# Line follower robot car kit

## Who and why
- Schools, robot clubs and contest teams want a fast car that follows a line by itself, which pupils build and program.
- We sell it loose or built, 500 a year.

## Performance
- 2.5 m/s on a straight at the pack's nominal voltage.
- 2 m/s within 1 m of a standing start.
- Follows a black line 19 mm wide on white, and still sees it 35 mm off centre.
- 20 minutes of running per charge.

## Size
- At most 300 mm long and 200 mm wide, for the storage trays.
- At most 350 g with battery.

## Must fit
- Controller in Uno format, so that lessons and add-on boards carry over: 68.6 x 53.3 mm; 3.2 mm holes at (13.97, 2.54), (66.04, 7.62), (66.04, 35.56) and (15.24, 50.8) mm from the corner by the power jack; header rows 48.26 mm apart; USB type B.
- The clubs' battery: three-cell lithium polymer, 11.1 V, 450 mAh, 31 x 61 x 15 mm, 47 g, XT30 plug. It is charged off the car.

## Use
- Indoors, 10 to 35 °C, on flat track with steps of up to 1 mm at the joints.
- Pupils pick it up by either end, and press plugs and boards into the controller with up to 20 N.
- Teachers bolt on parts of their own without drilling.

## Safety
- One switch stops the motors.
- The motors stay off at power-up, reset and code upload.

## Building
- Two hours with screwdrivers, pliers and a hex key. Pupils do no soldering.

## Cost
- At most 60 euros to make, without the battery. At this volume there is little money for tools.

**Design reasoning**

**What 2.5 m/s asks of the wheels**

I size the drive for the full 350 g. Reaching 2 m/s in 1 m takes 2 m/s², so 0.7 N. With 0.3 N allowed for drag, two wheels must give 1.0 N.

The bridge that drives the motors drops about 2 V, which leaves 9.1 V of the pack's 11.1 V. A 16 mm spur gearmotor rated 2,500 rpm at 12 V then runs at 1,900 rpm. On a 31 mm tyre that is 3.1 m/s unloaded. Its stall torque is about 32 mN m.

- The start needs 1.0 N × 15.5 mm / 2 = 7.8 mN m per wheel. At 2 m/s the motor still has 32 × (1 − 2/3.1) = 11 mN m.
- At 2.5 m/s it has 6 mN m, against 2.3 mN m of drag.

A 1,000 rpm version would need tyres over 60 mm across for the same speed, and they would lift the whole car. I leave out encoders for cost, since the line itself closes the loop.

**Steering, and how far ahead to look**

A steered front axle needs a servo and linkage. Two driven wheels steer by their difference in speed with nothing added.

The motors respond slowly: 0.30 kg × 3.1 m/s / 4.1 N of stall thrust is about 0.2 s. The sensors should therefore sit well ahead. Under the front edge of a short deck, 60 mm from the axle, they would give 24 ms of warning at 2.5 m/s. On a long neck, 204 mm ahead, they give 82 ms, and the car stays within 300 mm.

The line covers two sensors at a pitch of 9.525 mm. Six sensors lose it at 33 mm off centre. Eight hold it to 43 mm, and an even number suits emitters wired two in series.

**One flat plate carries everything**

A moulded frame needs a large tool, which 500 cars a year can't pay for. A circuit board used as the chassis would make a broken nose scrap the electronics. Laser-cut acrylic would be cheaper, but it is brittle: a crash at full speed may crack the nose, and the broken edges can cut. I choose 3 mm polycarbonate, which bends before it breaks. It is milled, so every inner corner is rounded. It weighs about 74 g; 6 mm would add as much again and pass 350 g.

The neck is 40 mm wide. Its weakest section is at the two cable-tie slots, where 26.8 mm remains. Held level by the nose, 3.43 N acts 140 mm away: 480 N mm / 40 mm³ = 12 MPa, against about 60 MPa for polycarbonate.

The controller sits over the axle, so that presses on it go mostly into the wheels. The battery hangs under it between the motors, on hook-and-loop tape and a strap. About seven eighths of the weight then rests on the tyres, by estimate. The two motors and the pack in line set the width.

A 20 N press on the rear header row falls behind the axle, and would tip the car about 20° onto its battery. Two polyamide spacers therefore hang under the tail as skids, 41 mm behind the axle. They are 25 mm long and clear the floor by 4.9 mm, so a 1 mm joint leaves over 3 mm. Under the press the car leans back 7° and rests on them. The press then acts 23 mm behind the axle and the skids' edges bear at 43 mm: 20 N × 23 / 43 = 11 N on the pair. Even if one skid takes it all, 20 mm behind the header row, 25 mm of the deck's width sees 220 N mm / 37.5 mm³ = 6 MPa.

**Hanging the motors**

Each motor has a bent bracket of 1.5 mm steel, held by three M3 screws in a triangle. The inner screw lies above the motor can and can't be reached later, so the bracket goes on first. Its face has a slot open at the bottom, and the motor slides up into it. The can's flat passes 0.6 mm under that screw's head.

A 20 N press near one side puts up to 17 N on a wheel, weight included. At the bracket's narrowest section this gives 17 × 9.55 / 3.2 = 51 MPa, well under the yield of mild steel.

**Wheels**

The hub is turned aluminium with a knurled barrel. The shaft's tip stops it 1 mm off the bracket, so no gauge is needed, and an M3 set screw bears on the shaft's flat. The silicone tyre is stretched over the barrel and covers the screw. It pulls off by hand.

**Keeping the sensors at one height**

One ball in the middle of the nose would want the place of the sensor plugs, and a twist of the neck would tilt the bar. Two balls, 111 mm apart and 10 mm behind the sensor row, hold the bar level. Neck sag then hardly changes the sensors' height, about 3.4 mm.

The balls are bought 10 mm acetal. Each sits in a polypropylene cup pushed into the plate, with no screws. A small straight-pull mould without slides makes the cups.

Since the tyres reach 26.5 mm below the deck and the balls only 9.5 mm, the deck leans 5° nose down. The cup's rim still clears the floor by 1.7 mm.

**Boards, wires and the stop**

There are three FR4 boards: the sensor bar, an Uno format controller on 6 mm spacers, and a motor shield plugged on top. A ten-wire ribbon runs along the neck, under the controller and up to the shield. The motor and supply wires drop through two windows in the deck. The USB socket faces left, about 4 mm above the top of the tyre.

A slide switch cuts the motor supply. Pull-downs on both bridge enables keep the motors off until the program asks for them. A resettable fuse holds 1.1 A and trips if both motors stay stalled. One stalled motor draws about 1 A, which may not trip it, so a limit for each motor has to be worked out. Below 9.9 V the program stops the motors and sounds a buzzer.

**Order of building**

1. Cups and balls, then spacers and skids.
2. On each side: bracket, motor, hub, set screw, tyre.
3. Sensor bar, battery tape and strap. The strap is threaded, and the ribbon and wires are laid, before the controller covers them.
4. Controller and shield, then the ribbon's plugs and the wires' ends.
5. Battery last, from below.

Boards, motor leads and the supply plug come soldered. A motor comes out again once its tyre, hub, two face screws and leads are off.

**Check against the brief**

- 2.5 m/s: met by calculation, with about 4 mN m left per wheel.
- 2 m/s in 1 m: met by calculation. Even the start at half drive gives 16 mN m per wheel, against 7.8.
- Line 35 mm off centre: met, 43 mm. Following the line at speed isn't shown yet; it needs the steering program and a trial on a track.
- 20 minutes: about 24 by estimate (80 % of 450 mAh at 0.9 A); to be tested.
- Size: met, about 257 mm long and 173 mm wide.
- Mass: estimated 297 g; to be weighed.
- Uno format and battery: met. The board has the brief's outline, holes and rows, and the motors leave almost 52 mm for the 31 mm pack.
- Add-on boards on top of the shield: missed. The sensor plugs stand 16.5 mm above it, where a full-size board would sit at 11.2 mm, level with the switch's knob. The shield needs a right-angle input header, and a lower switch at its edge, since a board on top would cover the present one.
- 1 mm joints: clearance met; crossing them at speed is to be tested.
- 10 to 35 °C: to be tested. The bridge has no heat sink and loses about 2 V × (0.9 − 0.16) A = 1.5 W at rated torque.
- Picked up by either end: met, 12 MPa at the neck.
- 20 N press: met by calculation. A press on the rear header row leans the car back 7° onto its skids.
- Add-ons without drilling: met, by 3 mm spare holes and slots, which clear M2.5 screws, beside the motors and on the neck, and three holes for a Mega board.
- One switch, and motors off at start: met. The logic stays on if USB or the jack feeds it.
- Two hours to build: to be tested. No pupil soldering: met.
- 60 euros: not costed; the parts must be priced for 500 a year before release. The untooled plate, the slide-free cup mould and the motors without encoders serve it.

Trade-offs that I accept, save where a change is named:

- Milled polycarbonate costs more than laser-cut acrylic, and the neck sags more.
- The motors can spin the tyres, and the nose lifts at about 1 g. The program therefore starts at half drive, 4.1 N / 2 / 0.30 kg = 7 m/s² or 0.7 g, and takes 0.2 s to reach full drive.
- The battery leads ahead of the fuse are unguarded, and nothing disconnects the pack by itself. It must be unplugged after use. The fuse must move to the supply plug, a cover must guard the pack's leads, and a cut-off must disconnect a low pack. Protection of the pack is missed until then. The fuse's place behind the plug, a cover that still lets the pack out, and the cut-off's circuit have to be worked out.
- Four points touch the floor, so an uneven track may unload one of the balls. The test on joints must show that the sensors still read the line then.

The model that follows has no fuse at the plug, no cover over the leads and no cut-off yet, and its release waits for all three, for the motors' stall limit and for the shield's new header and switch. Next:

1. Redraw the supply wiring and measure the cut-off's own drain.
2. Order a trial plate and check the neck's sag.
3. Press the rear row with 20 N.

design.py (build123d, millimetres) builds the pieces and their assembly, and ends with product, the parts list, where each made piece names the folder of its shop programs. Its other words: bodies: what moves as one, the first standing still; joins: how the copies of a body hold; joints: a tree, each at 0 in the pose drawn; holds_by: the pair that keeps a setting, or hand, or load; flexible: thin and springy; stops: copies that meet at the end of a range; couples: gears, screws, belts and cables; rolls: how it runs on the floor; cables: drawn only; order: each copy with the way it comes from, and how far; show: about six seconds of the product at work; along: threaded on before the wire is fixed; in_place: wound, tied or threaded where it sits; yearly: how many are made in a year; spec: the ratings, loads, sizes and flows of such a product; drives: what moves each axis. Part 1 of 2:

FILE: design.py
"""Rapid line follower: a polycarbonate plate on two gearmotors and two ball casters, with an Uno class
controller, a motor shield and an eight-channel reflectance bar.

Chassis sizes are measured from the top of the plate above the middle of the axle: x to the right,
y forward, z up. The chassis leans nose down about the axle until the casters stand on the floor."""

import math

from build123d import *


# Chassis plate
PLATE_T = 3
HALF_WIDTH = 67.7
TAIL_Y, TAIL_NOTCH_Y = -46, -33.5
TAIL_NOTCH_X, EAR_X, EAR_R = 42, 47, 5
SHOULDER_Y, SHOULDER_R = 40, 5
TAPER_ANGLE, TAPER_R = 39.5, 86
NECK_HALF, NECK_R = 20, 8
BAR_REAR_Y, NOSE_Y, BAR_R = 176, 211.5, 9
NOSE_NOTCH_Y, NOSE_NOTCH_R = 194.4, 6
NOSE_NOTCH_X, NOSE_MOUTH_X, NOSE_MOUTH_R = 17.5, 33, 12
M3_CLEAR, M2_CLEAR, SPARE_D = 3.2, 2.2, 3
M3_FREE, M2_FREE = 3.4, 2.4  # ISO 273 medium, where two hole patterns must meet
BOLT_X, BOLT_Y, BOLT_INNER_X = 63.7, 9, 51.2
MOTOR_SLOT_X, MOTOR_SLOT_L = (45, 57.4), 6.4
NECK_SLOT_X, NECK_SLOT_Y, NECK_SLOT_L = 20.2, (55.5, 70.7), 7
ARC_SLOT_AT, ARC_SLOT_R, ARC_SLOT_ANGLE, ARC_SLOT_W = (23.2, 36), 9.5, 92, 4
WINDOW_Y, WINDOW_PITCH, WINDOW_COUNT = 57.5, 31.5, 3
WINDOW_INNER_X, WINDOW_OUTER_X, WINDOW_L, WINDOW_ANGLE = 1.5, 10, 10.5, 58
WINDOW_R = 1.5  # the plate is milled
TIE_SLOT_X, TIE_Y, TIE_SLOT_L = 7.7, 164.2, 6.6
SPARE_X, SPARE_Y = 31.3, (-20.6, 19.6)
MEGA_X, MEGA_Y, MEGA_HOLES = -49.3, -25.8, [(13.97, 2.54), (96.52, 2.54), (90.17, 50.8)]  # three of the holes of an Arduino Mega
CABLE_WINDOW_X, CABLE_WINDOW_W, CABLE_WINDOW_L = 25.5, 9, 17
STRAP_X, STRAP_Y, STRAP_W, STRAP_T = 13.5, -7, 12, 1  # the strap spans the battery's centre of mass

# Motor bracket
BRACKET_T, BRACKET_BEND_R = 1.5, 0.8
MOTOR_FACE_X, AXLE_DROP = 67.8, 14
BRACKET_FACE_W, BRACKET_EAR_R = 18, 3.2
BRACKET_SLOT_W, FACE_HOLE_D = 5.4, 2

# Gearmotor, 16GA-050 size: z = 0 at the gearbox face, the shaft along +z
GEARBOX_D, GEARBOX_L, SLEEVE_T = 16, 12, 0.3
FACE_SCREW_D, FACE_SCREW_PITCH, FACE_SCREW_L = 1.6, 10, 4
FRONT_PLATE_T, MID_PLATE_Z, MID_PLATE_T, REAR_PLATE_T = 2.8, -6.2, 1, 1.4
POST_D, POST_AT = 2.2, (4.4, 4)
BUSH_D, BUSH_BOSS = 5, 1.4
SHAFT_D, SHAFT_L, SHAFT_OVER_FLAT, SHAFT_FLAT_L, SHAFT_CHAMFER, JOURNAL_D = 3, 12, 2.5, 8.5, 0.3, 1.5
RUNNING_PLAY = 0.04
MODULE, PINION_TEETH, WHEEL_TEETH, TOOTH_SHIFT, BACKLASH = 0.25, 10, 23, 0.3, 0.04
GEAR_CENTRES = MODULE * (PINION_TEETH + WHEEL_TEETH) / 2
STAGE_RATIO = WHEEL_TEETH / PINION_TEETH
OUTPUT_GEAR_Z, OUTPUT_GEAR_W, FIRST_STAGE_Z, FIRST_STAGE_W, GEAR_PIN_D = -2.9, 3.2, -8.2, 2.3, 1
CAN_D, CAN_FLATS, CAN_L, CAN_T, END_CAP_T = 15.5, 12, 25, 0.6, 2
MAGNET_BORE, MAGNET_W, CORE_D, CORE_L, CORE_Z = 10.2, 8, 9.8, 14, -15.5
ROTOR_SHAFT_D, WINDING_D, WINDING_END, COMMUTATOR_D, COMMUTATOR_L = 1.5, 8, 1.8, 3, 4
TAB_X, TAB_L, TAB_W, TAB_T = 5.5, 3, 1.8, 0.4
MOTOR_L = GEARBOX_L + CAN_L + END_CAP_T

# Wheel
HUB_GAP, HUB_L, HUB_D, HUB_END_HOLE, HUB_CHAMFER = 1, 16, 16.5, 2, 0.3
HUB_FLANGE_D, HUB_FLANGE_T, HUB_RECESS_D, HUB_RECESS_L = 19, 0.8, 14, 1.3
HUB_BORE, HUB_SEAT_D, HUB_SEAT_L = 3.02, 2.8, 0.2  # for the 3 mm motor shaft, whose tip bears on the floor of the seat
SET_SCREW_D, SET_SCREW_L, SET_SCREW_Z = 3, 6, 5.4
SET_TAP_DRILL, SET_TAP_DEPTH = 2.5, 8.1  # through one wall only, so that the shaft lies on a whole seat
TYRE_D, TYRE_W, TYRE_EDGE_R = 31, 14, 0.5
TYRE_BORE = 15.5  # stretched 6 per cent over the hub, so that it still grips at full speed

# Caster: z = 0 at the underside of the plate
CASTER_X, CASTER_Y = 55.5, 194.4
CUP_D, CUP_H, CUP_WALL, CUP_DRAFT = 12.5, 8, 0.9, 0.5
CASTER_HOLE_D = 12.7
RIB_D, RIB_W, RIB_CREST_H, RIB_H = 13, 0.4, 1.5, 3  # crush ribs, which grip in a plate of any thickness
CUP_FLANGE_D, CUP_FLANGE_T, CUP_FILLET = 15, 1, 0.3
BALL_D, BALL_DROP, SOCKET_D, SEAT_HOLE_D = 10, 4.5, 10.25, 6.4
SKIRT_D, SKIRT_RIM_Z, SKIRT_DRAFT = 12, -7.3, 1
FINGER_COUNT, FINGER_W, FINGER_DRAFT, SLIT_W = 3, 3.8, 3, 1.1
HOOK_REACH, HOOK_Z, HOOK_RAMP_H, HOOK_LAND = 0.3, -6.6, 1, 0.2

# Boards and their connectors, on the 2.54 grid
BOARD_T, PITCH, PIN_W, PIN_HOLE_D, PIN_TAIL = 1.6, 2.54, 0.64, 1, 3
SOCKET_H, SOCKET_W, STACK_GAP, STACK_PIN_L = 8.5, 2.5, 2.7, 10.5
HEADER_BASE_H, HEADER_PIN_L, PLUG_W, PLUG_L = 2.5, 6, 2.5, 14
CONTACT_W = 0.6  # between the leaves of a contact, which the pin spreads

# Sensor bar: its own frame has the sensors on top, and the origin between the screws
SENSOR_Y, SENSOR_SCREW_X, SENSOR_SCREW_L = 197.2, 35.5, 12
SENSOR_L, SENSOR_W, SENSOR_REAR = 76.6, 13.2, 2.8
SENSOR_SPACER_AF, SENSOR_SPACER_H = 4, 2  # tapped, so that it holds the screw in the board
SENSOR_COUNT, SENSOR_PITCH, SENSOR_ROW = 8, 9.525, 7
SENSOR_PINS, SENSOR_HEADER_X, ENABLE_PIN = 11, 3.3, 8
SENSOR_TEST_HOLES, SENSOR_TEST_D = [(20, 4), (20, 6.6), (21, -0.8), (15.8, -0.8)], 0.7

# Controller and shield: Arduino Uno outline, holes and headers, from the corner by the jack
UNO_L, UNO_W = 68.58, 53.34
UNO_EDGE = [(66.04, 0), (66.04, 2.54), (68.58, 5.08), (68.58, 38.1), (66.04, 40.64), (66.04, 51.82), (64.52, 53.34)]
UNO_HOLES = [(13.97, 2.54), (66.04, 7.62), (66.04, 35.56), (15.24, 50.8)]
UNO_X, UNO_Y, SPACER_H, SPACER_STUD_L = -UNO_L / 2, -23.7, 6, 6
SPACER_D = 4.5  # round, so that it clears the first pad of the 10-way socket however it is turned
SKID_AT, SKID_AF, SKID_H, SKID_TAP_DEPTH = (60, -41), 5.5, 25, 8  # behind the rear header row, and 4.9 mm off the floor
REAR_ROW, FRONT_ROW = 2.54, 50.8
POWER_ROW, ANALOG_ROW, LOW_ROW = (27.94, REAR_ROW, 8), (50.8, REAR_ROW, 6), (45.72, FRONT_ROW, 8)  # first pin, pins
HIGH_ROW, SHIELD_HIGH_ROW = (18.796, FRONT_ROW, 10), (23.876, FRONT_ROW, 8)
USB_AT, USB_L, USB_W, USB_H = (-7.7, 38.1), 16.3, 12, 10.9  # USB 2.0 type B
USB_PINS = [(15.01, -1.25, 0.92), (15.01, 1.25, 0.92), (13.01, 1.25, 0.92), (13.01, -1.25, 0.92), (10.3, -6.02, 2.33), (10.3, 6.02, 2.33)]
JACK_AT, JACK_L, JACK_W, JACK_H, JACK_AXIS = (-4.2, 7.62), 14.2, 9, 11, 6.5  # 5.5 x 2.1 barrel plug
JACK_PINS = [(13.7, 0, 1.6), (7.7, 0, 1.6), (10.7, -4.7, 1.6)]
SHIELD_LEFT, SHIELD_CORNER_R = 10, 3.5
TERMINAL_X, TERMINAL_PITCH, TERMINAL_POLES, TERMINAL_HOLE_D = 16.9, 12.8, 3.5, 1.2
TERMINAL_W, TERMINAL_L, TERMINAL_H, TERMINAL_ENTRY_Z = 6.6, 7.4, 9, 3
TERMINAL_SCREW_D, TERMINAL_PIN_D, TERMINAL_CAGE = 2.8, 1, (3.2, 3, 4)
TERMINAL_Y = [UNO_W / 2 + k * TERMINAL_PITCH for k in (-1, 0, 1)]  # left motor, battery, right motor
MOTOR_PAD_X, MOTOR_PAD_D = 22.3, 0.7  # spare solder holes beside the motor terminals
SWITCH_AT, SWITCH_W, SWITCH_L, SWITCH_H, SWITCH_PITCH = (27.2, UNO_W / 2), 5, 10.6, 5.6, 3
KNOB_W, KNOB_H, SWITCH_TRAVEL = 2.8, 5.6, 2.4
INPUT_AT, INPUT_PINS = (61.5, 13.2), 12  # ground, 5 V, eight sensors, and two pins for a radio module

# Battery and leads
BATTERY_W, BATTERY_L, BATTERY_H, BATTERY_R, BATTERY_REAR_Y = 31, 61, 15, 4, -33
PAD_W, PAD_L, PAD_T = 20, 55, 3  # hook-and-loop tape, which bears 90 N lengthwise and holds the battery clear of the spacers' nuts
BALANCE_AT, BALANCE_W, BALANCE_L, BALANCE_H, BALANCE_PITCH = (-11, -26.5), 12.3, 7.5, 4.1, 2.5  # JST XH, four poles
POWER_PLUG_W, POWER_PLUG_L, POWER_PLUG_H, POWER_PLUG_PITCH, POWER_PLUG_NOSE = 10.2, 9, 5.2, 5, 5  # XT30
MOUNT_X, MOUNT_Y = -54, -25  # under the left ear, with a finger's room before and behind the battery's plug
MOUNT_W, MOUNT_T, MOUNT_H, SADDLE_L, SADDLE_T = 19, 1.5, 4, 7, 1.2
RIBBON_D, RIBBON_PITCH, WIRE_D, LEAD_D = 1.27, 1.27, 1.4, 3
TIE_W, TIE_T, TIE_HALF, TIE_H, TIE_HEAD = 2.5, 1, 9.2, 5.6, (4.6, 4.6, 4)

# Standard fasteners: thread, head diameter and head height (ISO 7045); thread, flats and height (ISO 4032); bore and outside (DIN 137)
PAN_M3, PAN_M2, PAN_M1_6, PAN_M3_SMALL = (3, 5.6, 2.4), (2, 4, 1.6), (1.6, 3.2, 1.3), (3, 4.4, 1.8)
NUT_M3, NUT_M2 = (3, 5.5, 2.4), (2, 4, 1.6)
WASHER_M3, WASHER_M2, WASHER_T = (3.2, 7), (2.2, 5), 0.5  # captive wave washers keep the screws tight as the plastics creep
BOLT_L, BOARD_SCREW_L = 8, 5

# Sizes that follow from the others
SIDES = (-1, 1)
UNO_Z = SPACER_H
SHIELD_Z = UNO_Z + BOARD_T + SOCKET_H + STACK_GAP
SENSOR_TOP_Z = -PLATE_T - SENSOR_SPACER_H
BATTERY_Z = -PLATE_T - PAD_T - BATTERY_H / 2
BALL_RISE = AXLE_DROP - PLATE_T - BALL_DROP
LEAN = math.degrees(math.atan2(BALL_RISE, CASTER_Y) + math.asin((TYRE_D - BALL_D) / 2 / math.hypot(BALL_RISE, CASTER_Y)))
HUB_X = MOTOR_FACE_X + BRACKET_T + HUB_GAP
HUB_SEAT_Z = MOTOR_FACE_X + SHAFT_L - HUB_X
POWER_PLUG_AT = (MOUNT_X + POWER_PLUG_L / 2, MOUNT_Y, -PLATE_T - MOUNT_H - POWER_PLUG_W / 2)
BOLTS = [(BOLT_X, -BOLT_Y), (BOLT_X, BOLT_Y), (BOLT_INNER_X, 0)]
SHIELD_ROWS = [POWER_ROW, LOW_ROW, SHIELD_HIGH_ROW, ANALOG_ROW]
SPACERS = [(UNO_X + x, UNO_Y + y) for x, y in UNO_HOLES]
SENSOR_PIN_X = [SENSOR_HEADER_X + (k - (SENSOR_PINS - 1) / 2) * PITCH for k in range(SENSOR_PINS)]
INPUT_PIN_Y = [INPUT_AT[1] + k * PITCH for k in range(INPUT_PINS)]

ON_FLOOR = (Align.CENTER, Align.CENTER, Align.MIN)
HANGING = (Align.CENTER, Align.CENTER, Align.MAX)
FROM_LEFT = (Align.MIN, Align.CENTER, Align.MIN)


def both_sides(points):
    return [(side * x, y) for x, y in points for side in SIDES]


def row_pins(row):
    x, y, count = row
    return [(x + k * PITCH, y) for k in range(count)]


def row_middle(row):
    x, y, count = row
    return x + (count - 1) * PITCH / 2, y


def round_corners(sketch, corners):
    """Fillets the sketch at each (x, y, radius)."""
    for x, y, radius in corners:
        fillet(sketch.vertices().sort_by_distance((x, y, 0))[0], radius)


# ---------------------------------------------------------------- made pieces


def make_chassis_plate():
    neck_y = SHOULDER_Y + (HALF_WIDTH - NECK_HALF) * math.tan(math.radians(TAPER_ANGLE))
    right = [
        (TAIL_NOTCH_X, TAIL_NOTCH_Y, EAR_R), (EAR_X, TAIL_Y, EAR_R), (HALF_WIDTH, TAIL_Y, EAR_R),
        (HALF_WIDTH, SHOULDER_Y, SHOULDER_R), (NECK_HALF, neck_y, TAPER_R), (NECK_HALF, BAR_REAR_Y, NECK_R),
        (HALF_WIDTH, BAR_REAR_Y, BAR_R), (HALF_WIDTH, NOSE_Y, BAR_R),
        (NOSE_MOUTH_X, NOSE_Y, NOSE_MOUTH_R), (NOSE_NOTCH_X, NOSE_NOTCH_Y, NOSE_NOTCH_R),
    ]
    corners = right + [(-x, y, radius) for x, y, radius in reversed(right)]
    rake = (WINDOW_OUTER_X - WINDOW_INNER_X) * math.tan(math.radians(WINDOW_ANGLE))
    with BuildPart() as plate:
        with BuildSketch() as outline:
            Polygon(*[corner[:2] for corner in corners], align=None)
            round_corners(outline, corners)
        extrude(amount=-PLATE_T)

        # Windows and slots of the right half, mirrored to the left
        with BuildSketch() as openings:
            with Locations(*[(0, WINDOW_Y + k * WINDOW_PITCH) for k in range(WINDOW_COUNT)]):
                Polygon((WINDOW_OUTER_X, 0), (WINDOW_OUTER_X, WINDOW_L), (WINDOW_INNER_X, WINDOW_L + rake), (WINDOW_INNER_X, rake), align=None)
            fillet(openings.vertices(), WINDOW_R)
            with BuildLine(mode=Mode.PRIVATE):
                arc = CenterArc(ARC_SLOT_AT, ARC_SLOT_R, -ARC_SLOT_ANGLE / 2, ARC_SLOT_ANGLE)
            SlotArc(arc, ARC_SLOT_W)
            with Locations(*[(NECK_SLOT_X, y) for y in NECK_SLOT_Y]):
                SlotOverall(NECK_SLOT_L, SPARE_D, rotation=90)
            with Locations(*[(x, side * BOLT_Y) for x in MOTOR_SLOT_X for side in SIDES]):
                SlotOverall(MOTOR_SLOT_L, SPARE_D)
            with Locations((TIE_SLOT_X, TIE_Y)):
                SlotOverall(TIE_SLOT_L, SPARE_D)
            with Locations((STRAP_X, STRAP_Y)):
                SlotOverall(STRAP_W + SPARE_D, SPARE_D, rotation=90)
            with Locations((CABLE_WINDOW_X, 0)):
                RectangleRounded(CABLE_WINDOW_W, CABLE_WINDOW_L, 2)
            mirror(about=Plane.YZ)
        extrude(amount=-PLATE_T, mode=Mode.SUBTRACT)

        with Locations(*both_sides(BOLTS + [(BOLT_X, 0), SKID_AT])):
            Hole(M3_CLEAR / 2)
        with Locations(*SPACERS):
            Hole(M3_FREE / 2)
        with Locations(*[(MEGA_X + x, MEGA_Y + y) for x, y in MEGA_HOLES]):
            Hole(SPARE_D / 2)
        with Locations(*both_sides([(BOLT_INNER_X, side * BOLT_Y) for side in SIDES] + [(SPARE_X, y) for y in SPARE_Y])):
            Hole(SPARE_D / 2)
        with Locations(*both_sides([(SENSOR_SCREW_X, SENSOR_Y)])):
            Hole(M2_FREE / 2)
        with Locations(*both_sides([(CASTER_X, CASTER_Y)])):
            Hole(CASTER_HOLE_D / 2)
    return plate.part


def bracket_foot():
    """The flat of the bracket's foot, up to where the bend begins."""
    with BuildSketch() as foot:
        flank = math.atan2(BOLT_Y, BOLT_X - BOLT_INNER_X)
        tip = BOLT_INNER_X - BRACKET_EAR_R / math.sin(flank)
        bend_x = MOTOR_FACE_X - BRACKET_BEND_R
        ear_x = BOLT_X + BRACKET_EAR_R
        ear_y = (ear_x - tip) * math.tan(flank)
        corners = [(tip, 0, BRACKET_EAR_R), (ear_x, -ear_y, BRACKET_EAR_R - 0.4), (ear_x, ear_y, BRACKET_EAR_R - 0.4)]
        Polygon(*[corner[:2] for corner in corners], align=None)
        round_corners(foot, corners)
        with Locations((bend_x, 0)):
            Rectangle(1, BRACKET_FACE_W, align=(Align.MAX, Align.CENTER))
    return foot.sketch


def bracket_face():
    """The flat of the bracket's face, about the axle. The motor's bush slides up the open slot, and two screws place it"""
    with BuildSketch() as face:
        Circle(BRACKET_FACE_W / 2)
        Rectangle(BRACKET_FACE_W, BRACKET_FACE_W, align=(Align.CENTER, Align.MIN), mode=Mode.SUBTRACT)
        Rectangle(BRACKET_FACE_W, AXLE_DROP - PLATE_T - BRACKET_T - BRACKET_BEND_R, align=(Align.CENTER, Align.MIN))
        Circle(BRACKET_SLOT_W / 2, mode=Mode.SUBTRACT)
        Rectangle(BRACKET_SLOT_W, BRACKET_FACE_W, align=(Align.CENTER, Align.MAX), mode=Mode.SUBTRACT)
        with GridLocations(FACE_SCREW_PITCH, 0, 2, 1):
            Circle(FACE_HOLE_D / 2, mode=Mode.SUBTRACT)
    return face.sketch


def make_motor_bracket():
    """z = 0 is the face that bears on the plate."""
    bend_x, bend_z = MOTOR_FACE_X - BRACKET_BEND_R, -BRACKET_T - BRACKET_BEND_R
    foot, face = bracket_foot(), bracket_face()
    with BuildPart() as bracket:
        extrude(foot, amount=BRACKET_T, dir=(0, 0, -1))
        with BuildSketch(Plane.XZ):
            with Locations((bend_x, bend_z)):
                Circle(BRACKET_BEND_R + BRACKET_T)
                Circle(BRACKET_BEND_R, mode=Mode.SUBTRACT)
                Rectangle(BRACKET_FACE_W, BRACKET_FACE_W, align=Align.MIN, mode=Mode.INTERSECT)
        extrude(amount=BRACKET_FACE_W / 2, both=True)
        with BuildSketch(Plane.YZ.offset(MOTOR_FACE_X)):
            with Locations((0, PLATE_T - AXLE_DROP)):
                add(face)
        extrude(amount=BRACKET_T)
        with Locations(*BOLTS):
            Hole(M3_FREE / 2)
    return bracket.part


def make_wheel_hub():
    """z = 0 is the inner face; the recess clears the motor's screws. Pushed home on the shaft's tip, the hub stands HUB_GAP off the bracket.
    The barrel is knurled to grip the tyre, and drawn plain"""
    with BuildPart() as hub:
        Cylinder(HUB_FLANGE_D / 2, HUB_FLANGE_T, align=ON_FLOOR)
        Cylinder(HUB_D / 2, HUB_L, align=ON_FLOOR)
        Hole(HUB_END_HOLE / 2)
        for diameter, depth in ((HUB_RECESS_D, HUB_RECESS_L), (HUB_BORE, HUB_SEAT_Z - HUB_SEAT_L), (HUB_SEAT_D, HUB_SEAT_Z)):
            Cylinder(diameter / 2, depth, align=ON_FLOOR, mode=Mode.SUBTRACT)
        rims = hub.edges().filter_by(GeomType.CIRCLE)
        chamfer(rims.group_by(Axis.Z)[-1] + rims.filter_by(lambda edge: edge.radius < HUB_BORE).sort_by(Axis.Z)[:1], HUB_CHAMFER)
        with Locations(Plane.XZ.offset(HUB_D / 2)):
            with Locations((0, SET_SCREW_Z)):
                Hole(SET_SCREW_D / 2, SET_TAP_DEPTH)
    return hub.part


def make_tyre():
    with BuildPart() as tyre:
        Cylinder(TYRE_D / 2, TYRE_W, align=ON_FLOOR)
        fillet(tyre.edges().filter_by(GeomType.CIRCLE), TYRE_EDGE_R)
        Hole(TYRE_BORE / 2)
    return tyre.part


def slope(angle):
    return math.tan(math.radians(angle))


def cup_radius(z):
    return CUP_D / 2 - z * slope(CUP_DRAFT)


def cup_bore_radius(z):
    return cup_radius(CUP_H) - CUP_WALL - (CUP_H - z) * slope(CUP_DRAFT)


def finger_bands(width, draft):
    """A radial band through each finger, so wide at the plate and narrowing downward by the draft."""
    foot = width / 2 + SKIRT_RIM_Z * slope(draft)
    with BuildPart() as bands:
        with BuildSketch(*[Plane.YZ.rotated((0, 0, k * 360 / FINGER_COUNT)) for k in range(FINGER_COUNT)]):
            Polygon((-foot, SKIRT_RIM_Z), (foot, SKIRT_RIM_Z), (width / 2, 0), (-width / 2, 0), align=None)
        extrude(amount=CUP_FLANGE_D / 2)
    return bands.part


def cup_skirt(*inside):
    """The ring under the flange from which fingers and guards are cut, with the given inner outline from the flange down."""
    root = (SKIRT_D / 2, -CUP_FLANGE_T)
    rim_r = SKIRT_D / 2 + (SKIRT_RIM_Z + CUP_FLANGE_T) * slope(SKIRT_DRAFT)
    with BuildPart() as skirt:
        with BuildSketch(Plane.XZ) as section:
            Polygon((inside[0][0], 0), *inside, (rim_r, SKIRT_RIM_Z), root, (CUP_FLANGE_D / 2, -CUP_FLANGE_T), (CUP_FLANGE_D / 2, 0), align=None)
            round_corners(section, [(*root, CUP_FILLET)])
        revolve(axis=Axis.Z)
    return skirt.part


def finger_inside():
    """Down the finger's inner face to the tip of its hook."""
    return [(cup_bore_radius(0), 0), (cup_bore_radius(HOOK_Z + HOOK_RAMP_H), HOOK_Z + HOOK_RAMP_H), (BALL_D / 2 - HOOK_REACH, HOOK_Z)]


def hook_windows():
    """The room over each hook, up through the floor: the mould reaches the hooks from above, so nothing is stripped."""
    bands = finger_bands(FINGER_W, FINGER_DRAFT)
    with BuildPart() as windows:
        with BuildSketch(Plane.XZ):
            Polygon((0, 0), *finger_inside(), (0, HOOK_Z), align=None)
        revolve(axis=Axis.Z)
        add(bands, mode=Mode.INTERSECT)
    return windows.part


def make_caster_cup():
    """A stem with three crush ribs that is pushed into the plate up to its flange. Under it the ball runs on a seat, between three rigid guards
    and three spring fingers with hooks; a pen pushes it out from above for cleaning."""
    socket_r, hook_r, rim_r = SOCKET_D / 2, BALL_D / 2 - HOOK_REACH, cup_radius(CUP_H)
    finger_ring = cup_skirt(*finger_inside()[1:], (hook_r, HOOK_Z - HOOK_LAND), (BALL_D / 2, SKIRT_RIM_Z))
    guard_ring = cup_skirt((socket_r, -CUP_FLANGE_T), (socket_r - (SKIRT_RIM_Z + CUP_FLANGE_T) * slope(CUP_DRAFT), SKIRT_RIM_Z))
    fingers = finger_ring & finger_bands(FINGER_W, FINGER_DRAFT)
    guards = guard_ring - finger_bands(FINGER_W + 2 * SLIT_W, -SKIRT_DRAFT)
    windows = hook_windows()
    with BuildPart() as rib:  # a V that runs out into the stem as a lead-in
        for z, crest_r in ((0, RIB_D / 2), (RIB_CREST_H, RIB_D / 2 - RIB_CREST_H * slope(CUP_DRAFT)), (RIB_H, rim_r)):
            with BuildSketch(Plane.XY.offset(z)):
                Polygon((crest_r, 0), (crest_r - (RIB_D - CUP_D), RIB_W), (crest_r - (RIB_D - CUP_D), -RIB_W), align=None)
        loft(ruled=True)
    with BuildPart() as cup:
        with BuildSketch(Plane.XZ) as section:
            Polygon(
                (SEAT_HOLE_D / 2, 0), (cup_bore_radius(0), 0), (rim_r - CUP_WALL, CUP_H), (rim_r - CUP_FILLET, CUP_H), (cup_radius(CUP_H - CUP_FILLET), CUP_H - CUP_FILLET),
                (CUP_D / 2, 0), (CUP_FLANGE_D / 2, 0), (CUP_FLANGE_D / 2, -CUP_FLANGE_T), (SEAT_HOLE_D / 2, -CUP_FLANGE_T), align=None,
            )
            with Locations((0, -BALL_DROP)):
                Circle(socket_r, mode=Mode.SUBTRACT)
        revolve(axis=Axis.Z)
        add([fingers, guards])
        add(windows, mode=Mode.SUBTRACT)
        with PolarLocations(0, FINGER_COUNT):
            add(rib.part)
    return cup.part


def make_sensor_board():
    with BuildPart() as board:
        with Locations((0, SENSOR_W / 2 - SENSOR_REAR)):
            Box(SENSOR_L, SENSOR_W, BOARD_T, align=ON_FLOOR)
        with Locations(*both_sides([(SENSOR_SCREW_X, 0)])):
            Hole(M2_CLEAR / 2)
        with Locations(*[(-x, 0) for x in SENSOR_PIN_X]):
            Hole(PIN_HOLE_D / 2)
        with Locations(*SENSOR_TEST_HOLES):
            Hole(SENSOR_TEST_D / 2)
    return board.part


def make_controller_board():
    with BuildPart() as board:
        with BuildSketch():
            Polygon((0, 0), *UNO_EDGE, (0, UNO_W), align=None)
        extrude(amount=BOARD_T)
        with Locations(*UNO_HOLES):
            Hole(M3_CLEAR / 2)
        with Locations(*[pin for row in (POWER_ROW, ANALOG_ROW, LOW_ROW, HIGH_ROW) for pin in row_pins(row)]):
            Hole(PIN_HOLE_D / 2)
        for (x, y), pins in ((USB_AT, USB_PINS), (JACK_AT, JACK_PINS)):
            for along, across, hole_d in pins:
                with Locations((x + along, y + across)):
                    Hole(hole_d / 2)
    return board.part


def make_motor_shield():
    with BuildPart() as board:
        with BuildSketch() as outline:
            Polygon((SHIELD_LEFT, 0), *UNO_EDGE, (SHIELD_LEFT, UNO_W), align=None)
            fillet(outline.vertices().group_by(Axis.X)[0], SHIELD_CORNER_R)
        extrude(amount=BOARD_T)
        with Locations(*UNO_HOLES):
            Hole(M3_CLEAR / 2)
        with Locations(*[pin for row in SHIELD_ROWS for pin in row_pins(row)]):
            Hole(PIN_HOLE_D / 2)
        with Locations(*[(INPUT_AT[0], y) for y in INPUT_PIN_Y], *[(SWITCH_AT[0], SWITCH_AT[1] + k * SWITCH_PITCH) for k in (-1, 0, 1)]):
            Hole(PIN_HOLE_D / 2)
        with Locations(*[(TERMINAL_X, y + side * TERMINAL_POLES / 2) for y in TERMINAL_Y for side in SIDES]):
            Hole(TERMINAL_HOLE_D / 2)
        with Locations(*[(MOTOR_PAD_X, y + side * PITCH / 2) for y in TERMINAL_Y[::2] for side in SIDES]):
            Hole(MOTOR_PAD_D / 2)
    return board.part


# ---------------------------------------------------------------- the bought gearmotor


def gear_outline(teeth, shift, phase):
    """Involute teeth of 20 degrees; the middle of one tooth lies at the angle phase."""
    pressure = math.radians(20)
    pitch_r = MODULE * teeth / 2
    base_r, tip_r, root_r = pitch_r * math.cos(pressure), pitch_r + MODULE * (1 + shift), pitch_r - MODULE * (1.25 - shift)
    thickness = MODULE * (math.pi / 2 + 2 * shift * math.tan(pressure)) - BACKLASH / 2

    def flank_point(radius, middle, side):
        roll = math.acos(min(base_r / radius, 1))
        angle = middle + side * (thickness / (2 * pitch_r) + math.tan(pressure) - pressure - math.tan(roll) + roll)
        return radius * math.cos(angle), radius * math.sin(angle)

    start_r = max(base_r, root_r)
    radii = [start_r, (start_r + tip_r) / 2, tip_r]
    with BuildSketch() as gear:
        with BuildLine():
            for k in range(teeth):
                middle, following = (math.radians(phase + 360 * n / teeth) for n in (k, k + 1))
                rising, falling = ([flank_point(radius, middle, side) for radius in radii] for side in SIDES)
                ThreePointArc(*rising)
                Line(rising[-1], falling[-1])
                ThreePointArc(*falling)
                Polyline(falling[0], flank_point(root_r - 0.01, middle, 1), flank_point(root_r - 0.01, following, -1), flank_point(start_r, following, -1))
        make_face()
    return gear.sketch


def can_outline(inset=0):
    with BuildSketch() as outline:
        Circle(CAN_D / 2 - inset)
        Rectangle(CAN_D, CAN_FLATS - 2 * inset, mode=Mode.INTERSECT)
    return outline.sketch


def make_gearbox_frame():
    """Three plates on two posts, with the fixed pin of the cluster gear."""
    plate_r = GEARBOX_D / 2 - SLEEVE_T
    with BuildPart() as frame:
        for z, thickness, bore in ((0, FRONT_PLATE_T, BUSH_D), (MID_PLATE_Z, MID_PLATE_T, JOURNAL_D + RUNNING_PLAY), (REAR_PLATE_T - GEARBOX_L, REAR_PLATE_T, BUSH_D)):
            with BuildSketch(Plane.XY.offset(z)):
                Circle(plate_r)
                Circle(bore / 2, mode=Mode.SUBTRACT)
                if z == MID_PLATE_Z:
                    with Locations((0, -GEAR_CENTRES)):
                        Circle(MODULE * (PINION_TEETH / 2 + 2), mode=Mode.SUBTRACT)
            extrude(amount=-thickness)
        with Locations(*both_sides([POST_AT])):
            Cylinder(POST_D / 2, GEARBOX_L, align=HANGING)
        with Locations((0, -GEAR_CENTRES)):
            Cylinder(GEAR_PIN_D / 2, GEARBOX_L, align=HANGING)
        with GridLocations(FACE_SCREW_PITCH, 0, 2, 1):
            Hole(FACE_SCREW_D / 2, FRONT_PLATE_T)
    return frame.part


def make_gearbox_sleeve():
    with BuildPart() as sleeve:
        Cylinder(GEARBOX_D / 2, GEARBOX_L, align=HANGING)
        Hole(GEARBOX_D / 2 - SLEEVE_T)
    return sleeve.part


def make_output_bush():
    with BuildPart() as bush:
        with Locations((0, 0, BUSH_BOSS)):
            Cylinder(BUSH_D / 2, BUSH_BOSS + FRONT_PLATE_T, align=HANGING)
        Hole((SHAFT_D + RUNNING_PLAY) / 2)
    return bush.part


def make_output_shaft():
    teeth = gear_outline(WHEEL_TEETH, -TOOTH_SHIFT, -90)
    with BuildPart() as shaft:
        with Locations((0, 0, SHAFT_L)):
            Cylinder(SHAFT_D / 2, SHAFT_L - OUTPUT_GEAR_Z, align=HANGING)
        chamfer(shaft.edges().sort_by(Axis.Z)[-1], SHAFT_CHAMFER)
        with Locations((0, SHAFT_D / 2 - SHAFT_OVER_FLAT, SHAFT_L)):
            Box(SHAFT_D, SHAFT_D, SHAFT_FLAT_L, align=(Align.CENTER, Align.MAX, Align.MAX), mode=Mode.SUBTRACT)
        extrude(Plane.XY.offset(OUTPUT_GEAR_Z) * teeth, amount=OUTPUT_GEAR_W, dir=(0, 0, -1))
        Cylinder(JOURNAL_D / 2, MID_PLATE_T - MID_PLATE_Z, align=HANGING)
    return shaft.part


def make_cluster_gear():
    pinion = gear_outline(PINION_TEETH, TOOTH_SHIFT, 90 + 180 / PINION_TEETH)
    wheel = gear_outline(WHEEL_TEETH, -TOOTH_SHIFT, 90)
    with BuildPart() as gear:
        extrude(Plane.XY.offset(OUTPUT_GEAR_Z) * pinion, amount=OUTPUT_GEAR_Z - FIRST_STAGE_Z, dir=(0, 0, -1))
        extrude(Plane.XY.offset(FIRST_STAGE_Z) * wheel, amount=FIRST_STAGE_W, dir=(0, 0, -1))
        Hole((GEAR_PIN_D + RUNNING_PLAY) / 2, GEARBOX_L)
    return gear.part


def make_motor_pinion():
    teeth = gear_outline(PINION_TEETH, TOOTH_SHIFT, -90 + 180 / PINION_TEETH)
    with BuildPart() as pinion:
        extrude(Plane.XY.offset(FIRST_STAGE_Z) * teeth, amount=FIRST_STAGE_W, dir=(0, 0, -1))
        Hole(ROTOR_SHAFT_D / 2, MOTOR_L)
    return pinion.part


def make_motor_can():
    """A flat-sided can, closed at the gearbox end, where its boss carries the rotor's front bearing."""
    outside, inside = can_outline(), can_outline(CAN_T)
    with BuildPart() as can:
        extrude(Plane.XY.offset(-GEARBOX_L) * outside, amount=CAN_L, dir=(0, 0, -1))
        extrude(Plane.XY.offset(-GEARBOX_L - CAN_T) * inside, amount=CAN_L, dir=(0, 0, -1), mode=Mode.SUBTRACT)
        with Locations((0, 0, -GEARBOX_L)):
            Cylinder(BUSH_D / 2, REAR_PLATE_T, align=ON_FLOOR)
        Hole((ROTOR_SHAFT_D + RUNNING_PLAY) / 2, MOTOR_L + 1)
    return can.part


def make_motor_magnet():
    with BuildPart() as magnet:
        with BuildSketch(Plane.XY.offset(CORE_Z)):
            Circle(CAN_D / 2 - CAN_T)
            Circle(MAGNET_BORE / 2, mode=Mode.SUBTRACT)
            Rectangle(CAN_D, MAGNET_W, align=(Align.MIN, Align.CENTER), mode=Mode.INTERSECT)
        extrude(amount=-CORE_L)
    return magnet.part


def make_motor_end_cap():
    outside = can_outline()
    with BuildPart() as cap:
        extrude(Plane.XY.offset(-MOTOR_L) * outside, amount=END_CAP_T, dir=(0, 0, 1))
        with Locations((0, 0, -MOTOR_L)):
            Cylinder(BUSH_D / 2, 1, align=HANGING)
            with GridLocations(2 * TAB_X, 0, 2, 1):
                Box(TAB_W, TAB_T, END_CAP_T, align=ON_FLOOR, mode=Mode.SUBTRACT)
        Hole((ROTOR_SHAFT_D + RUNNING_PLAY) / 2, MOTOR_L + 1)
    return cap.part


def make_motor_brush():
    """A solder tab through the end cap, and the brush that it carries to the commutator."""
    with BuildPart() as brush:
        with Locations((TAB_X, 0, -MOTOR_L - TAB_L)):
            Box(TAB_W, TAB_T, TAB_L + END_CAP_T + 2, align=ON_FLOOR)
        with Locations((COMMUTATOR_D / 2, 0, END_CAP_T + 1 - MOTOR_L)):
            Box(TAB_X - COMMUTATOR_D / 2, 1.2, 1.5, align=FROM_LEFT)
    return brush.part


def rotor_core_outline():
    with BuildSketch() as core:
        Circle(CORE_D / 2)
        Circle(WINDING_D / 2, mode=Mode.SUBTRACT)
        with PolarLocations(CORE_D / 2, 3, start_angle=60):
            Rectangle(3, 1.2, mode=Mode.SUBTRACT)
        with PolarLocations(0, 3):
            Rectangle(WINDING_D / 2 + 0.3, 1.4, align=(Align.MIN, Align.CENTER))
        Circle(COMMUTATOR_D / 2)
    return core.sketch


def make_rotor():
    """Shaft, three-pole core and commutator."""
    core = rotor_core_outline()
    with BuildPart() as rotor:
        with Locations((0, 0, FIRST_STAGE_Z)):
            Cylinder(ROTOR_SHAFT_D / 2, MOTOR_L + FIRST_STAGE_Z + 0.8, align=HANGING)
        extrude(Plane.XY.offset(CORE_Z) * core, amount=CORE_L, dir=(0, 0, -1))
        with Locations((0, 0, END_CAP_T + 0.1 - MOTOR_L)):
            Cylinder(COMMUTATOR_D / 2, COMMUTATOR_L, align=ON_FLOOR)
        with Locations((0, 0, -GEARBOX_L - CAN_T - 0.1)):
            Cylinder(COMMUTATOR_D / 2, 0.8, align=HANGING)
    return rotor.part


def make_rotor_winding():
    core = rotor_core_outline()
    with BuildPart() as winding:
        with Locations((0, 0, CORE_Z + WINDING_END)):
            Cylinder(WINDING_D / 2, CORE_L + 2 * WINDING_END, align=HANGING)
        fillet(winding.edges().filter_by(GeomType.CIRCLE), 1)
        Hole(ROTOR_SHAFT_D / 2, MOTOR_L)
        extrude(Plane.XY.offset(CORE_Z) * core, amount=CORE_L, dir=(0, 0, -1), mode=Mode.SUBTRACT)
    return winding.part


# ---------------------------------------------------------------- bought connectors


def make_socket(pins, tails):
    """A female header standing on z = 0: with its solder tails, or bored for the long pins of a stacking header."""
    bore, depth = (CONTACT_W, SOCKET_H - 2) if tails else (PIN_W, SOCKET_H)
    with BuildPart() as socket:
        Box(pins * PITCH, SOCKET_W, SOCKET_H, align=ON_FLOOR)
        with GridLocations(PITCH, 0, pins, 1):
            with Locations((0, 0, SOCKET_H)):
                Box(bore, bore, depth, align=HANGING, mode=Mode.SUBTRACT)
                Box(1.3, 1.3, 1.5, align=HANGING, mode=Mode.SUBTRACT)
            if tails:
                Box(PIN_W, PIN_W, PIN_TAIL, align=HANGING)
    return socket.part


def make_header_base(pins):
    with BuildPart() as base:
        Box(pins * PITCH, SOCKET_W, HEADER_BASE_H, align=ON_FLOOR)
        with GridLocations(PITCH, 0, pins, 1):
            Box(PIN_W, PIN_W, HEADER_BASE_H, align=ON_FLOOR, mode=Mode.SUBTRACT)
    return base.part


def make_pin(below, above):
    with BuildPart() as pin:
        with Locations((0, 0, -below)):
            Box(PIN_W, PIN_W, below + above, align=ON_FLOOR)
        chamfer(pin.edges().group_by(Axis.Z)[0] + pin.edges().group_by(Axis.Z)[-1], 0.15)
    return pin.part


def make_jumper_plug():
    with BuildPart() as plug:
        Box(PLUG_W, PLUG_W, PLUG_L, align=ON_FLOOR)
        Box(CONTACT_W, CONTACT_W, HEADER_PIN_L + 1, align=ON_FLOOR, mode=Mode.SUBTRACT)
        with Locations((0, 0, PLUG_L)):
            Box(1.7, 1.7, 4, align=HANGING, mode=Mode.SUBTRACT)
        with Locations((0, -PLUG_W / 2, 4)):  # window of the contact's latch
            Box(1.4, 0.6, 2.5, mode=Mode.SUBTRACT)
    return plug.part


def make_terminal_block():
    """Two poles; the wires enter from -x."""
    half = TERMINAL_W / 2
    with BuildPart() as block:
        with BuildSketch(Plane.XZ):
            Polygon((-half, 0), (half, 0), (half, 5), (2, TERMINAL_H), (-2.2, TERMINAL_H), (-half, 5.6), align=None)
        extrude(amount=TERMINAL_L / 2, both=True)
        with GridLocations(0, TERMINAL_POLES, 1, 2):
            Cylinder(TERMINAL_PIN_D / 2, TERMINAL_ENTRY_Z, align=ON_FLOOR, mode=Mode.SUBTRACT)
            with Locations((0, 0, TERMINAL_ENTRY_Z)):
                Box(*TERMINAL_CAGE, mode=Mode.SUBTRACT)
                Cylinder(TERMINAL_SCREW_D / 2, TERMINAL_H, align=ON_FLOOR, mode=Mode.SUBTRACT)
            with Locations((-half, 0, TERMINAL_ENTRY_Z)):
                Box(TERMINAL_W, 2.4, 2.8, mode=Mode.SUBTRACT)
        with Locations((half - 1.1, -TERMINAL_L / 2)):  # groove by which blocks link into a row
            Box(0.8, 0.6, TERMINAL_H, align=ON_FLOOR, mode=Mode.SUBTRACT)
    return block.part


def make_terminal_clamp():
    """Solder pin, wire cage and slotted screw of one pole."""
    head_z = TERMINAL_H - 0.8
    with BuildPart() as clamp:
        with Locations((0, 0, TERMINAL_ENTRY_Z)):
            Box(*TERMINAL_CAGE)
            Cylinder(TERMINAL_SCREW_D / 2, head_z - TERMINAL_ENTRY_Z, align=ON_FLOOR)
            Cylinder(TERMINAL_PIN_D / 2, TERMINAL_ENTRY_Z + PIN_TAIL, align=HANGING)
            Box(TERMINAL_W, 1.8, 2, mode=Mode.SUBTRACT)
        with Locations((0, 0, head_z)):
            Box(3, 0.5, 1.2, rotation=(0, 0, 35), mode=Mode.SUBTRACT)
    return clamp.part


def make_switch_case():
    with BuildPart() as case:
        Box(SWITCH_W, SWITCH_L, SWITCH_H, align=ON_FLOOR)
        with Locations((0, 0, SWITCH_H)):
            Box(KNOB_W + 0.1, KNOB_W + SWITCH_TRAVEL, 1, align=HANGING, mode=Mode.SUBTRACT)
        with Locations((0, 0, SWITCH_H - 1)):
            Box(KNOB_W + 0.9, KNOB_W + SWITCH_TRAVEL + 3, 2, align=HANGING, mode=Mode.SUBTRACT)
        with GridLocations(0, SWITCH_PITCH, 1, 3):
            Box(0.8, 0.5, PIN_TAIL, align=HANGING)
    return case.part


def make_switch_slider():
    with BuildPart() as slider:
        with Locations((0, 0, SWITCH_H - 1.05)):
            Box(KNOB_W + 0.8, KNOB_W + 2.8, 1.9, align=HANGING)
            Box(KNOB_W, KNOB_W, KNOB_H + 1.05, align=ON_FLOOR)
        chamfer(slider.edges().group_by(Axis.Z)[-1], 0.3)
    return slider.part


def make_usb_socket():
    """The mouth is at x = 0, with the keyed opening and tongue of USB type B."""
    with BuildPart() as socket:
        Box(USB_L, USB_W, USB_H, align=FROM_LEFT)
        fillet(socket.edges().filter_by(Axis.X).group_by(Axis.Z)[-1], 0.6)
        with BuildSketch(Plane.YZ) as mouth:
            with Locations((0, USB_H / 2)):
                Rectangle(8.45, 7.78)
                chamfer(mouth.vertices().group_by(Axis.Y)[-1], 1.4)
                Rectangle(5.6, 3.2, mode=Mode.SUBTRACT)
        extrude(amount=8.9, mode=Mode.SUBTRACT)
        with BuildSketch(*[Plane.XZ.offset(side * (USB_W - 0.3) / 2) for side in SIDES]):  # the spring tongue lanced from each side of the shell
            with Locations((5.5, USB_H / 2)):
                Trapezoid(4.4, 7, 82, rotation=90)
            with Locations((5.8, USB_H / 2)):
                Trapezoid(3.4, 6.4, 82, rotation=90, mode=Mode.SUBTRACT)
        extrude(amount=0.15, both=True, mode=Mode.SUBTRACT)
        for along, across, hole_d in USB_PINS:
            with Locations((along, across)):
                Cylinder(hole_d / 2 - 0.1, PIN_TAIL, align=HANGING)
    return socket.part


def make_barrel_jack():
    """The mouth is at x = 0."""
    with BuildPart() as jack:
        Box(3.5, JACK_W, JACK_H, align=FROM_LEFT)
        with BuildSketch(Plane.YZ):
            Rectangle(JACK_W, JACK_AXIS, align=(Align.CENTER, Align.MIN))
            with Locations((0, JACK_AXIS)):
                Circle(JACK_W / 2 - 0.4)
        extrude(amount=JACK_L)
        with BuildSketch(Plane.YZ):
            with Locations((0, JACK_AXIS)):
                Circle(3.15)
                Circle(1, mode=Mode.SUBTRACT)
        extrude(amount=10, mode=Mode.SUBTRACT)
        for along, across, hole_d in JACK_PINS:
            with Locations((along, across, -PIN_TAIL)):
                Box(1, 1, PIN_TAIL + 4, align=ON_FLOOR)
    return jack.part


def make_balance_plug():
    """JST XH housing; the leads enter at y = 0."""
    with BuildPart() as plug:
        Box(BALANCE_W - 1.6, BALANCE_L, BALANCE_H, align=(Align.CENTER, Align.MIN, Align.MIN))
        Box(BALANCE_W, 1, BALANCE_H, align=(Align.CENTER, Align.MIN, Align.MIN))
        with Locations((0, 0, BALANCE_H / 2)):
            with GridLocations(BALANCE_PITCH, 0, 4, 1):
                Box(2, 8, 2.6, mode=Mode.SUBTRACT)
        with Locations((0, 1, BALANCE_H)):
            with GridLocations(3 * BALANCE_PITCH, 0, 2, 1):  # keying ribs
                Box(0.8, BALANCE_L - 1, 0.6, align=(Align.CENTER, Align.MIN, Align.MIN))
    return plug.part


def make_power_plug(shroud):
    """Half of an XT30 pair, mating at y = 0: the shroud on the robot's leads, or the battery's half that enters it."""
    way, wall = (1, 0.8) if shroud else (-1, 0.78)
    with BuildPart() as plug:
        with BuildSketch(Plane.XZ) as section:
            Rectangle(POWER_PLUG_W, POWER_PLUG_H)
            chamfer(section.vertices().group_by(Axis.X)[-1], 1.4)
        extrude(amount=-way * POWER_PLUG_L)
        with BuildSketch(Plane.XZ) as nose:
            Rectangle(POWER_PLUG_W - 2 * wall, POWER_PLUG_H - 2 * wall)
            chamfer(nose.vertices().group_by(Axis.X)[-1], 0.9)
        extrude(amount=-POWER_PLUG_NOSE, mode=Mode.SUBTRACT if shroud else Mode.ADD)
        with BuildSketch(Plane.XZ.offset(-way * POWER_PLUG_L)):
            with GridLocations(POWER_PLUG_PITCH, 0, 2, 1):
                Circle(LEAD_D / 2 + 0.1)
        extrude(amount=way * 2.5, mode=Mode.SUBTRACT)
    return plug.part


# ---------------------------------------------------------------- other bought parts


def make_battery():
    with BuildPart() as battery:
        with BuildSketch(Plane.XZ):
            RectangleRounded(BATTERY_W, BATTERY_H, BATTERY_R)
        extrude(amount=-BATTERY_L)
        fillet(battery.edges().group_by(Axis.Y)[0] + battery.edges().group_by(Axis.Y)[-1], 2)
    return battery.part


def make_battery_pad():
    """The hook half sticks to the deck and the loop half to the battery; they are drawn as one"""
    with BuildPart() as pad:
        Box(PAD_W, PAD_L, PAD_T, align=HANGING)
    return pad.part


def make_battery_strap():
    """Over the deck, down through two slots and round the battery."""
    with BuildPart() as strap:
        with BuildSketch(Plane.XZ):
            for grown, mode in ((STRAP_T, Mode.ADD), (0, Mode.SUBTRACT)):
                with Locations((0, BATTERY_Z)):
                    RectangleRounded(BATTERY_W + 2 * grown, BATTERY_H + 2 * grown, BATTERY_R + grown, mode=mode)
                with Locations((0, grown)):
                    RectangleRounded(2 * (STRAP_X - SPARE_D / 2 + 0.4 + grown), -BATTERY_Z, 0.3 + grown, align=(Align.CENTER, Align.MAX), mode=mode)
        extrude(amount=STRAP_W / 2, both=True)
    return strap.part


def make_cable_tie():
    """Through two slots in the neck and over the ribbon, with its head on the left."""
    with BuildPart() as tie:
        with BuildSketch(Plane.XZ) as band:
            for inset, mode in ((0, Mode.ADD), (TIE_T, Mode.SUBTRACT)):
                with BuildSketch(mode=mode) as loop:
                    with Locations((0, inset - PLATE_T - TIE_T)):
                        Rectangle(2 * (TIE_HALF - inset), TIE_H + PLATE_T + TIE_T - 2 * inset, align=(Align.CENTER, Align.MIN))
                    fillet(loop.vertices().group_by(Axis.Y)[-1], 4.5 - inset)
                    fillet(loop.vertices().group_by(Axis.Y)[0], 2 - inset)
        extrude(amount=TIE_W / 2, both=True)
        with Locations((-TIE_HALF - 0.3, 0, TIE_H - 1.4)):
            Box(*TIE_HEAD, rotation=(0, -25, 0))
    return tie.part


def make_tie_mount():
    """Hangs from z = 0; the tie passes under the saddle, along y."""
    with BuildPart() as mount:
        with BuildSketch():
            RectangleRounded(MOUNT_W, MOUNT_W, 1.5)
        extrude(amount=-MOUNT_T)
        Box(SADDLE_L, POWER_PLUG_H, MOUNT_H, align=HANGING)
        with Locations((0, 0, -MOUNT_T)):
            Box(TIE_W + 0.5, POWER_PLUG_H, MOUNT_H - MOUNT_T - SADDLE_T, align=HANGING, mode=Mode.SUBTRACT)
    return mount.part

def make_plug_tie():
    """Round the mount's saddle and the supply plug, with its head to the rear; z = 0 is the middle of the plug."""
    with BuildPart() as tie:
        with BuildSketch(Plane.YZ):
            with Locations((0, SADDLE_T / 2)):
                RectangleRounded(POWER_PLUG_H + 2 * TIE_T, POWER_PLUG_W + SADDLE_T + 2 * TIE_T, TIE_T)
                Rectangle(POWER_PLUG_H, POWER_PLUG_W + SADDLE_T, mode=Mode.SUBTRACT)
        extrude(amount=TIE_W / 2, both=True)
        with Locations((0, -POWER_PLUG_H / 2)):
            Box(*TIE_HEAD, align=(Align.CENTER, Align.MAX, Align.CENTER))
    return tie.part


def make_ball():
    with BuildPart() as ball:
        Sphere(BALL_D / 2)
    return ball.part


def make_spacer():
    with BuildPart() as spacer:
        Cylinder(SPACER_D / 2, SPACER_H, align=ON_FLOOR)
        Cylinder(NUT_M3[0] / 2, SPACER_STUD_L, align=HANGING)
        with Locations((0, 0, SPACER_H)):
            Hole(NUT_M3[0] / 2, SPACER_H - 1.2)
    return spacer.part


def make_skid():
    """Hangs under the tail and takes a press on the rear header row. Drawn upside down, with its stud below z = 0."""
    with BuildPart() as skid:
        with BuildSketch():
            RegularPolygon(SKID_AF / 2, 6, major_radius=False)
        extrude(amount=SKID_H)
        Cylinder(NUT_M3[0] / 2, SPACER_STUD_L, align=HANGING)
        with Locations((0, 0, SKID_H)):
            Hole(NUT_M3[0] / 2, SKID_TAP_DEPTH)
    return skid.part


def make_sensor_spacer():
    with BuildPart() as spacer:
        with BuildSketch():
            RegularPolygon(SENSOR_SPACER_AF / 2, 6, major_radius=False)
        extrude(amount=SENSOR_SPACER_H)
        Hole(NUT_M2[0] / 2)
    return spacer.part


def make_pan_screw(size, length):
    d, head_d, head_h = size
    with BuildPart() as screw:
        Cylinder(head_d / 2, head_h, align=ON_FLOOR)
        fillet(screw.edges().sort_by(Axis.Z)[-1], head_h / 2)
        Cylinder(d / 2, length, align=HANGING)
        chamfer(screw.edges().sort_by(Axis.Z)[0], d / 8)
        with Locations((0, 0, head_h)):
            for turn in (0, 90):
                Box(head_d * 0.55, d / 4, head_h, rotation=(0, 0, turn), mode=Mode.SUBTRACT)
    return screw.part


def make_nut(size):
    d, flats, height = size
    with BuildPart() as nut:
        Cylinder(flats / math.sqrt(3) + 0.01, height, align=ON_FLOOR)
        chamfer(nut.edges().filter_by(GeomType.CIRCLE), flats / 14)
        with BuildSketch():
            RegularPolygon(flats / 2, 6, major_radius=False)
        extrude(amount=height, mode=Mode.INTERSECT)
        Hole(d / 2)
    return nut.part


def make_wave_washer(size):
    bore, outside = size
    with BuildPart() as washer:  # drawn pressed flat
        Cylinder(outside / 2, WASHER_T, align=ON_FLOOR)
        Hole(bore / 2)
    return washer.part


def make_set_screw():
    with BuildPart() as screw:
        Cylinder(SET_SCREW_D / 2, SET_SCREW_L, align=HANGING)
        chamfer(screw.edges().sort_by(Axis.Z)[0], 0.36)
        with BuildSketch():
            RegularPolygon(SET_SCREW_D / 4, 6, major_radius=False)
        extrude(amount=-2.3, mode=Mode.SUBTRACT)
    return screw.part


# ---------------------------------------------------------------- where the pieces sit

CHASSIS = Pos(0, 0, TYRE_D / 2) * Rot(-LEAN, 0, 0) * Pos(0, 0, AXLE_DROP)
FLIP = Rot(0, 180, 0)
DRIVE_SIDES = [CHASSIS * Rot(0, 0, 180), CHASSIS]  # left, right
MOTORS = [side * Plane.YZ.offset(MOTOR_FACE_X).location * Pos(0, -AXLE_DROP, 0) for side in DRIVE_SIDES]
HUBS = [motor * Pos(0, 0, HUB_X - MOTOR_FACE_X) for motor in MOTORS]
CASTERS = [CHASSIS * Pos(side * CASTER_X, CASTER_Y, -PLATE_T) for side in SIDES]
SENSOR_BOLTS = [CHASSIS * Pos(side * SENSOR_SCREW_X, SENSOR_Y, 0) for side in SIDES]
SENSOR_HEADER = CHASSIS * Pos(SENSOR_HEADER_X, SENSOR_Y, SENSOR_TOP_Z)
UNO = CHASSIS * Pos(UNO_X, UNO_Y, UNO_Z)
SHIELD = CHASSIS * Pos(UNO_X, UNO_Y, SHIELD_Z)
ON_UNO, ON_SHIELD = UNO * Pos(0, 0, BOARD_T), SHIELD * Pos(0, 0, BOARD_T)
INPUT_HEADER = ON_SHIELD * Pos(INPUT_AT[0], sum(INPUT_PIN_Y) / INPUT_PINS) * Rot(0, 0, 90)
SWITCH = ON_SHIELD * Pos(*SWITCH_AT)
POWER_PLUG = CHASSIS * Pos(*POWER_PLUG_AT) * Rot(0, 0, 90) * Rot(0, 90, 0)
PLUGGED_SENSOR_X = [x for k, x in enumerate(SENSOR_PIN_X) if k != ENABLE_PIN]
PLUGGED_INPUT_Y = INPUT_PIN_Y[len(PLUGGED_SENSOR_X) - 1 :: -1]

if __name__ == "__main__":
    bracket, hub, tyre, cup, ball = make_motor_bracket(), make_wheel_hub(), make_tyre(), make_caster_cup(), make_ball()
    frame, sleeve, bush, shaft = make_gearbox_frame(), make_gearbox_sleeve(), make_output_bush(), make_output_shaft()
    cluster, pinion, rotor, winding = make_cluster_gear(), make_motor_pinion(), make_rotor(), make_rotor_winding()
    can, magnet, end_cap, brush = make_motor_can(), make_motor_magnet(), make_motor_end_cap(), make_motor_brush()
    bolt, face_screw = make_pan_screw(PAN_M3, BOLT_L), make_pan_screw(PAN_M1_6, FACE_SCREW_L)
    board_screw, sensor_screw = make_pan_screw(PAN_M3, BOARD_SCREW_L), make_pan_screw(PAN_M2, SENSOR_SCREW_L)
    nut_m3, nut_m2, set_screw, spacer = make_nut(NUT_M3), make_nut(NUT_M2), make_set_screw(), make_spacer()
    socket_8, stacking_8, sensor_spacer, skid = make_socket(8, True), make_socket(8, False), make_sensor_spacer(), make_skid()
    stacking_pin, header_pin = make_pin(STACK_PIN_L, SOCKET_H / 2), make_pin(PIN_TAIL, HEADER_BASE_H + HEADER_PIN_L)
    washer_m3, washer_m2 = make_wave_washer(WASHER_M3), make_wave_washer(WASHER_M2)
    terminal, clamp, plug = make_terminal_block(), make_terminal_clamp(), make_jumper_plug()
    assembly = Compound(children=[
        CHASSIS * make_chassis_plate(),  # Chassis plate-1
        *[side * Pos(0, 0, -PLATE_T) * bracket for side in DRIVE_SIDES],  # Motor bracket
        *[side * Pos(x, y, -PLATE_T - BRACKET_T) * FLIP * washer_m3 for side in DRIVE_SIDES for x, y in BOLTS],  # Bracket washer
        *[side * Pos(x, y, -PLATE_T - BRACKET_T - WASHER_T) * FLIP * bolt for side in DRIVE_SIDES for x, y in BOLTS],  # Bracket screw
        *[side * Pos(x, y, 0) * nut_m3 for side in DRIVE_SIDES for x, y in BOLTS],  # Bracket nut
        *[motor * frame for motor in MOTORS],  # Gearbox frame
        *[motor * sleeve for motor in MOTORS],  # Gearbox sleeve
        *[motor * bush for motor in MOTORS],  # Output bush
        *[motor * shaft for motor in MOTORS],  # Output shaft
        *[motor * Pos(0, -GEAR_CENTRES, 0) * cluster for motor in MOTORS],  # Cluster gear
        *[motor * pinion for motor in MOTORS],  # Motor pinion
        *[motor * rotor for motor in MOTORS],  # Rotor
        *[motor * winding for motor in MOTORS],  # Rotor winding
        *[motor * can for motor in MOTORS],  # Motor can
        *[motor * Rot(0, 0, turn) * magnet for motor in MOTORS for turn in (0, 180)],  # Motor magnet
        *[motor * end_cap for motor in MOTORS],  # Motor end cap
        *[motor * Rot(0, 0, turn) * brush for motor in MOTORS for turn in (0, 180)],  # Motor brush
        *[motor * Pos(side * FACE_SCREW_PITCH / 2, 0, BRACKET_T) * face_screw for motor in MOTORS for side in SIDES],  # Motor screw
        *[place * hub for place in HUBS],  # Wheel hub
        *[place * Pos(0, SHAFT_D / 2 - SHAFT_OVER_FLAT - SET_SCREW_L, SET_SCREW_Z) * Rot(90, 0, 0) * set_screw for place in HUBS],  # Set screw
        *[place * Pos(0, 0, HUB_FLANGE_T) * tyre for place in HUBS],  # Tyre
        *[place * cup for place in CASTERS],  # Caster cup
        *[place * Pos(0, 0, -BALL_DROP) * ball for place in CASTERS],  # Caster ball
        CHASSIS * Pos(0, SENSOR_Y, SENSOR_TOP_Z) * FLIP * make_sensor_board(),  # Sensor board-1
        SENSOR_HEADER * make_header_base(SENSOR_PINS),  # Sensor header-1
        *[CHASSIS * Pos(x, SENSOR_Y, SENSOR_TOP_Z) * header_pin for x in SENSOR_PIN_X],  # Header pin
        *[place * Pos(0, 0, SENSOR_TOP_Z - BOARD_T) * FLIP * washer_m2 for place in SENSOR_BOLTS],  # Sensor washer
        *[place * Pos(0, 0, SENSOR_TOP_Z - BOARD_T - WASHER_T) * FLIP * sensor_screw for place in SENSOR_BOLTS],  # Sensor screw
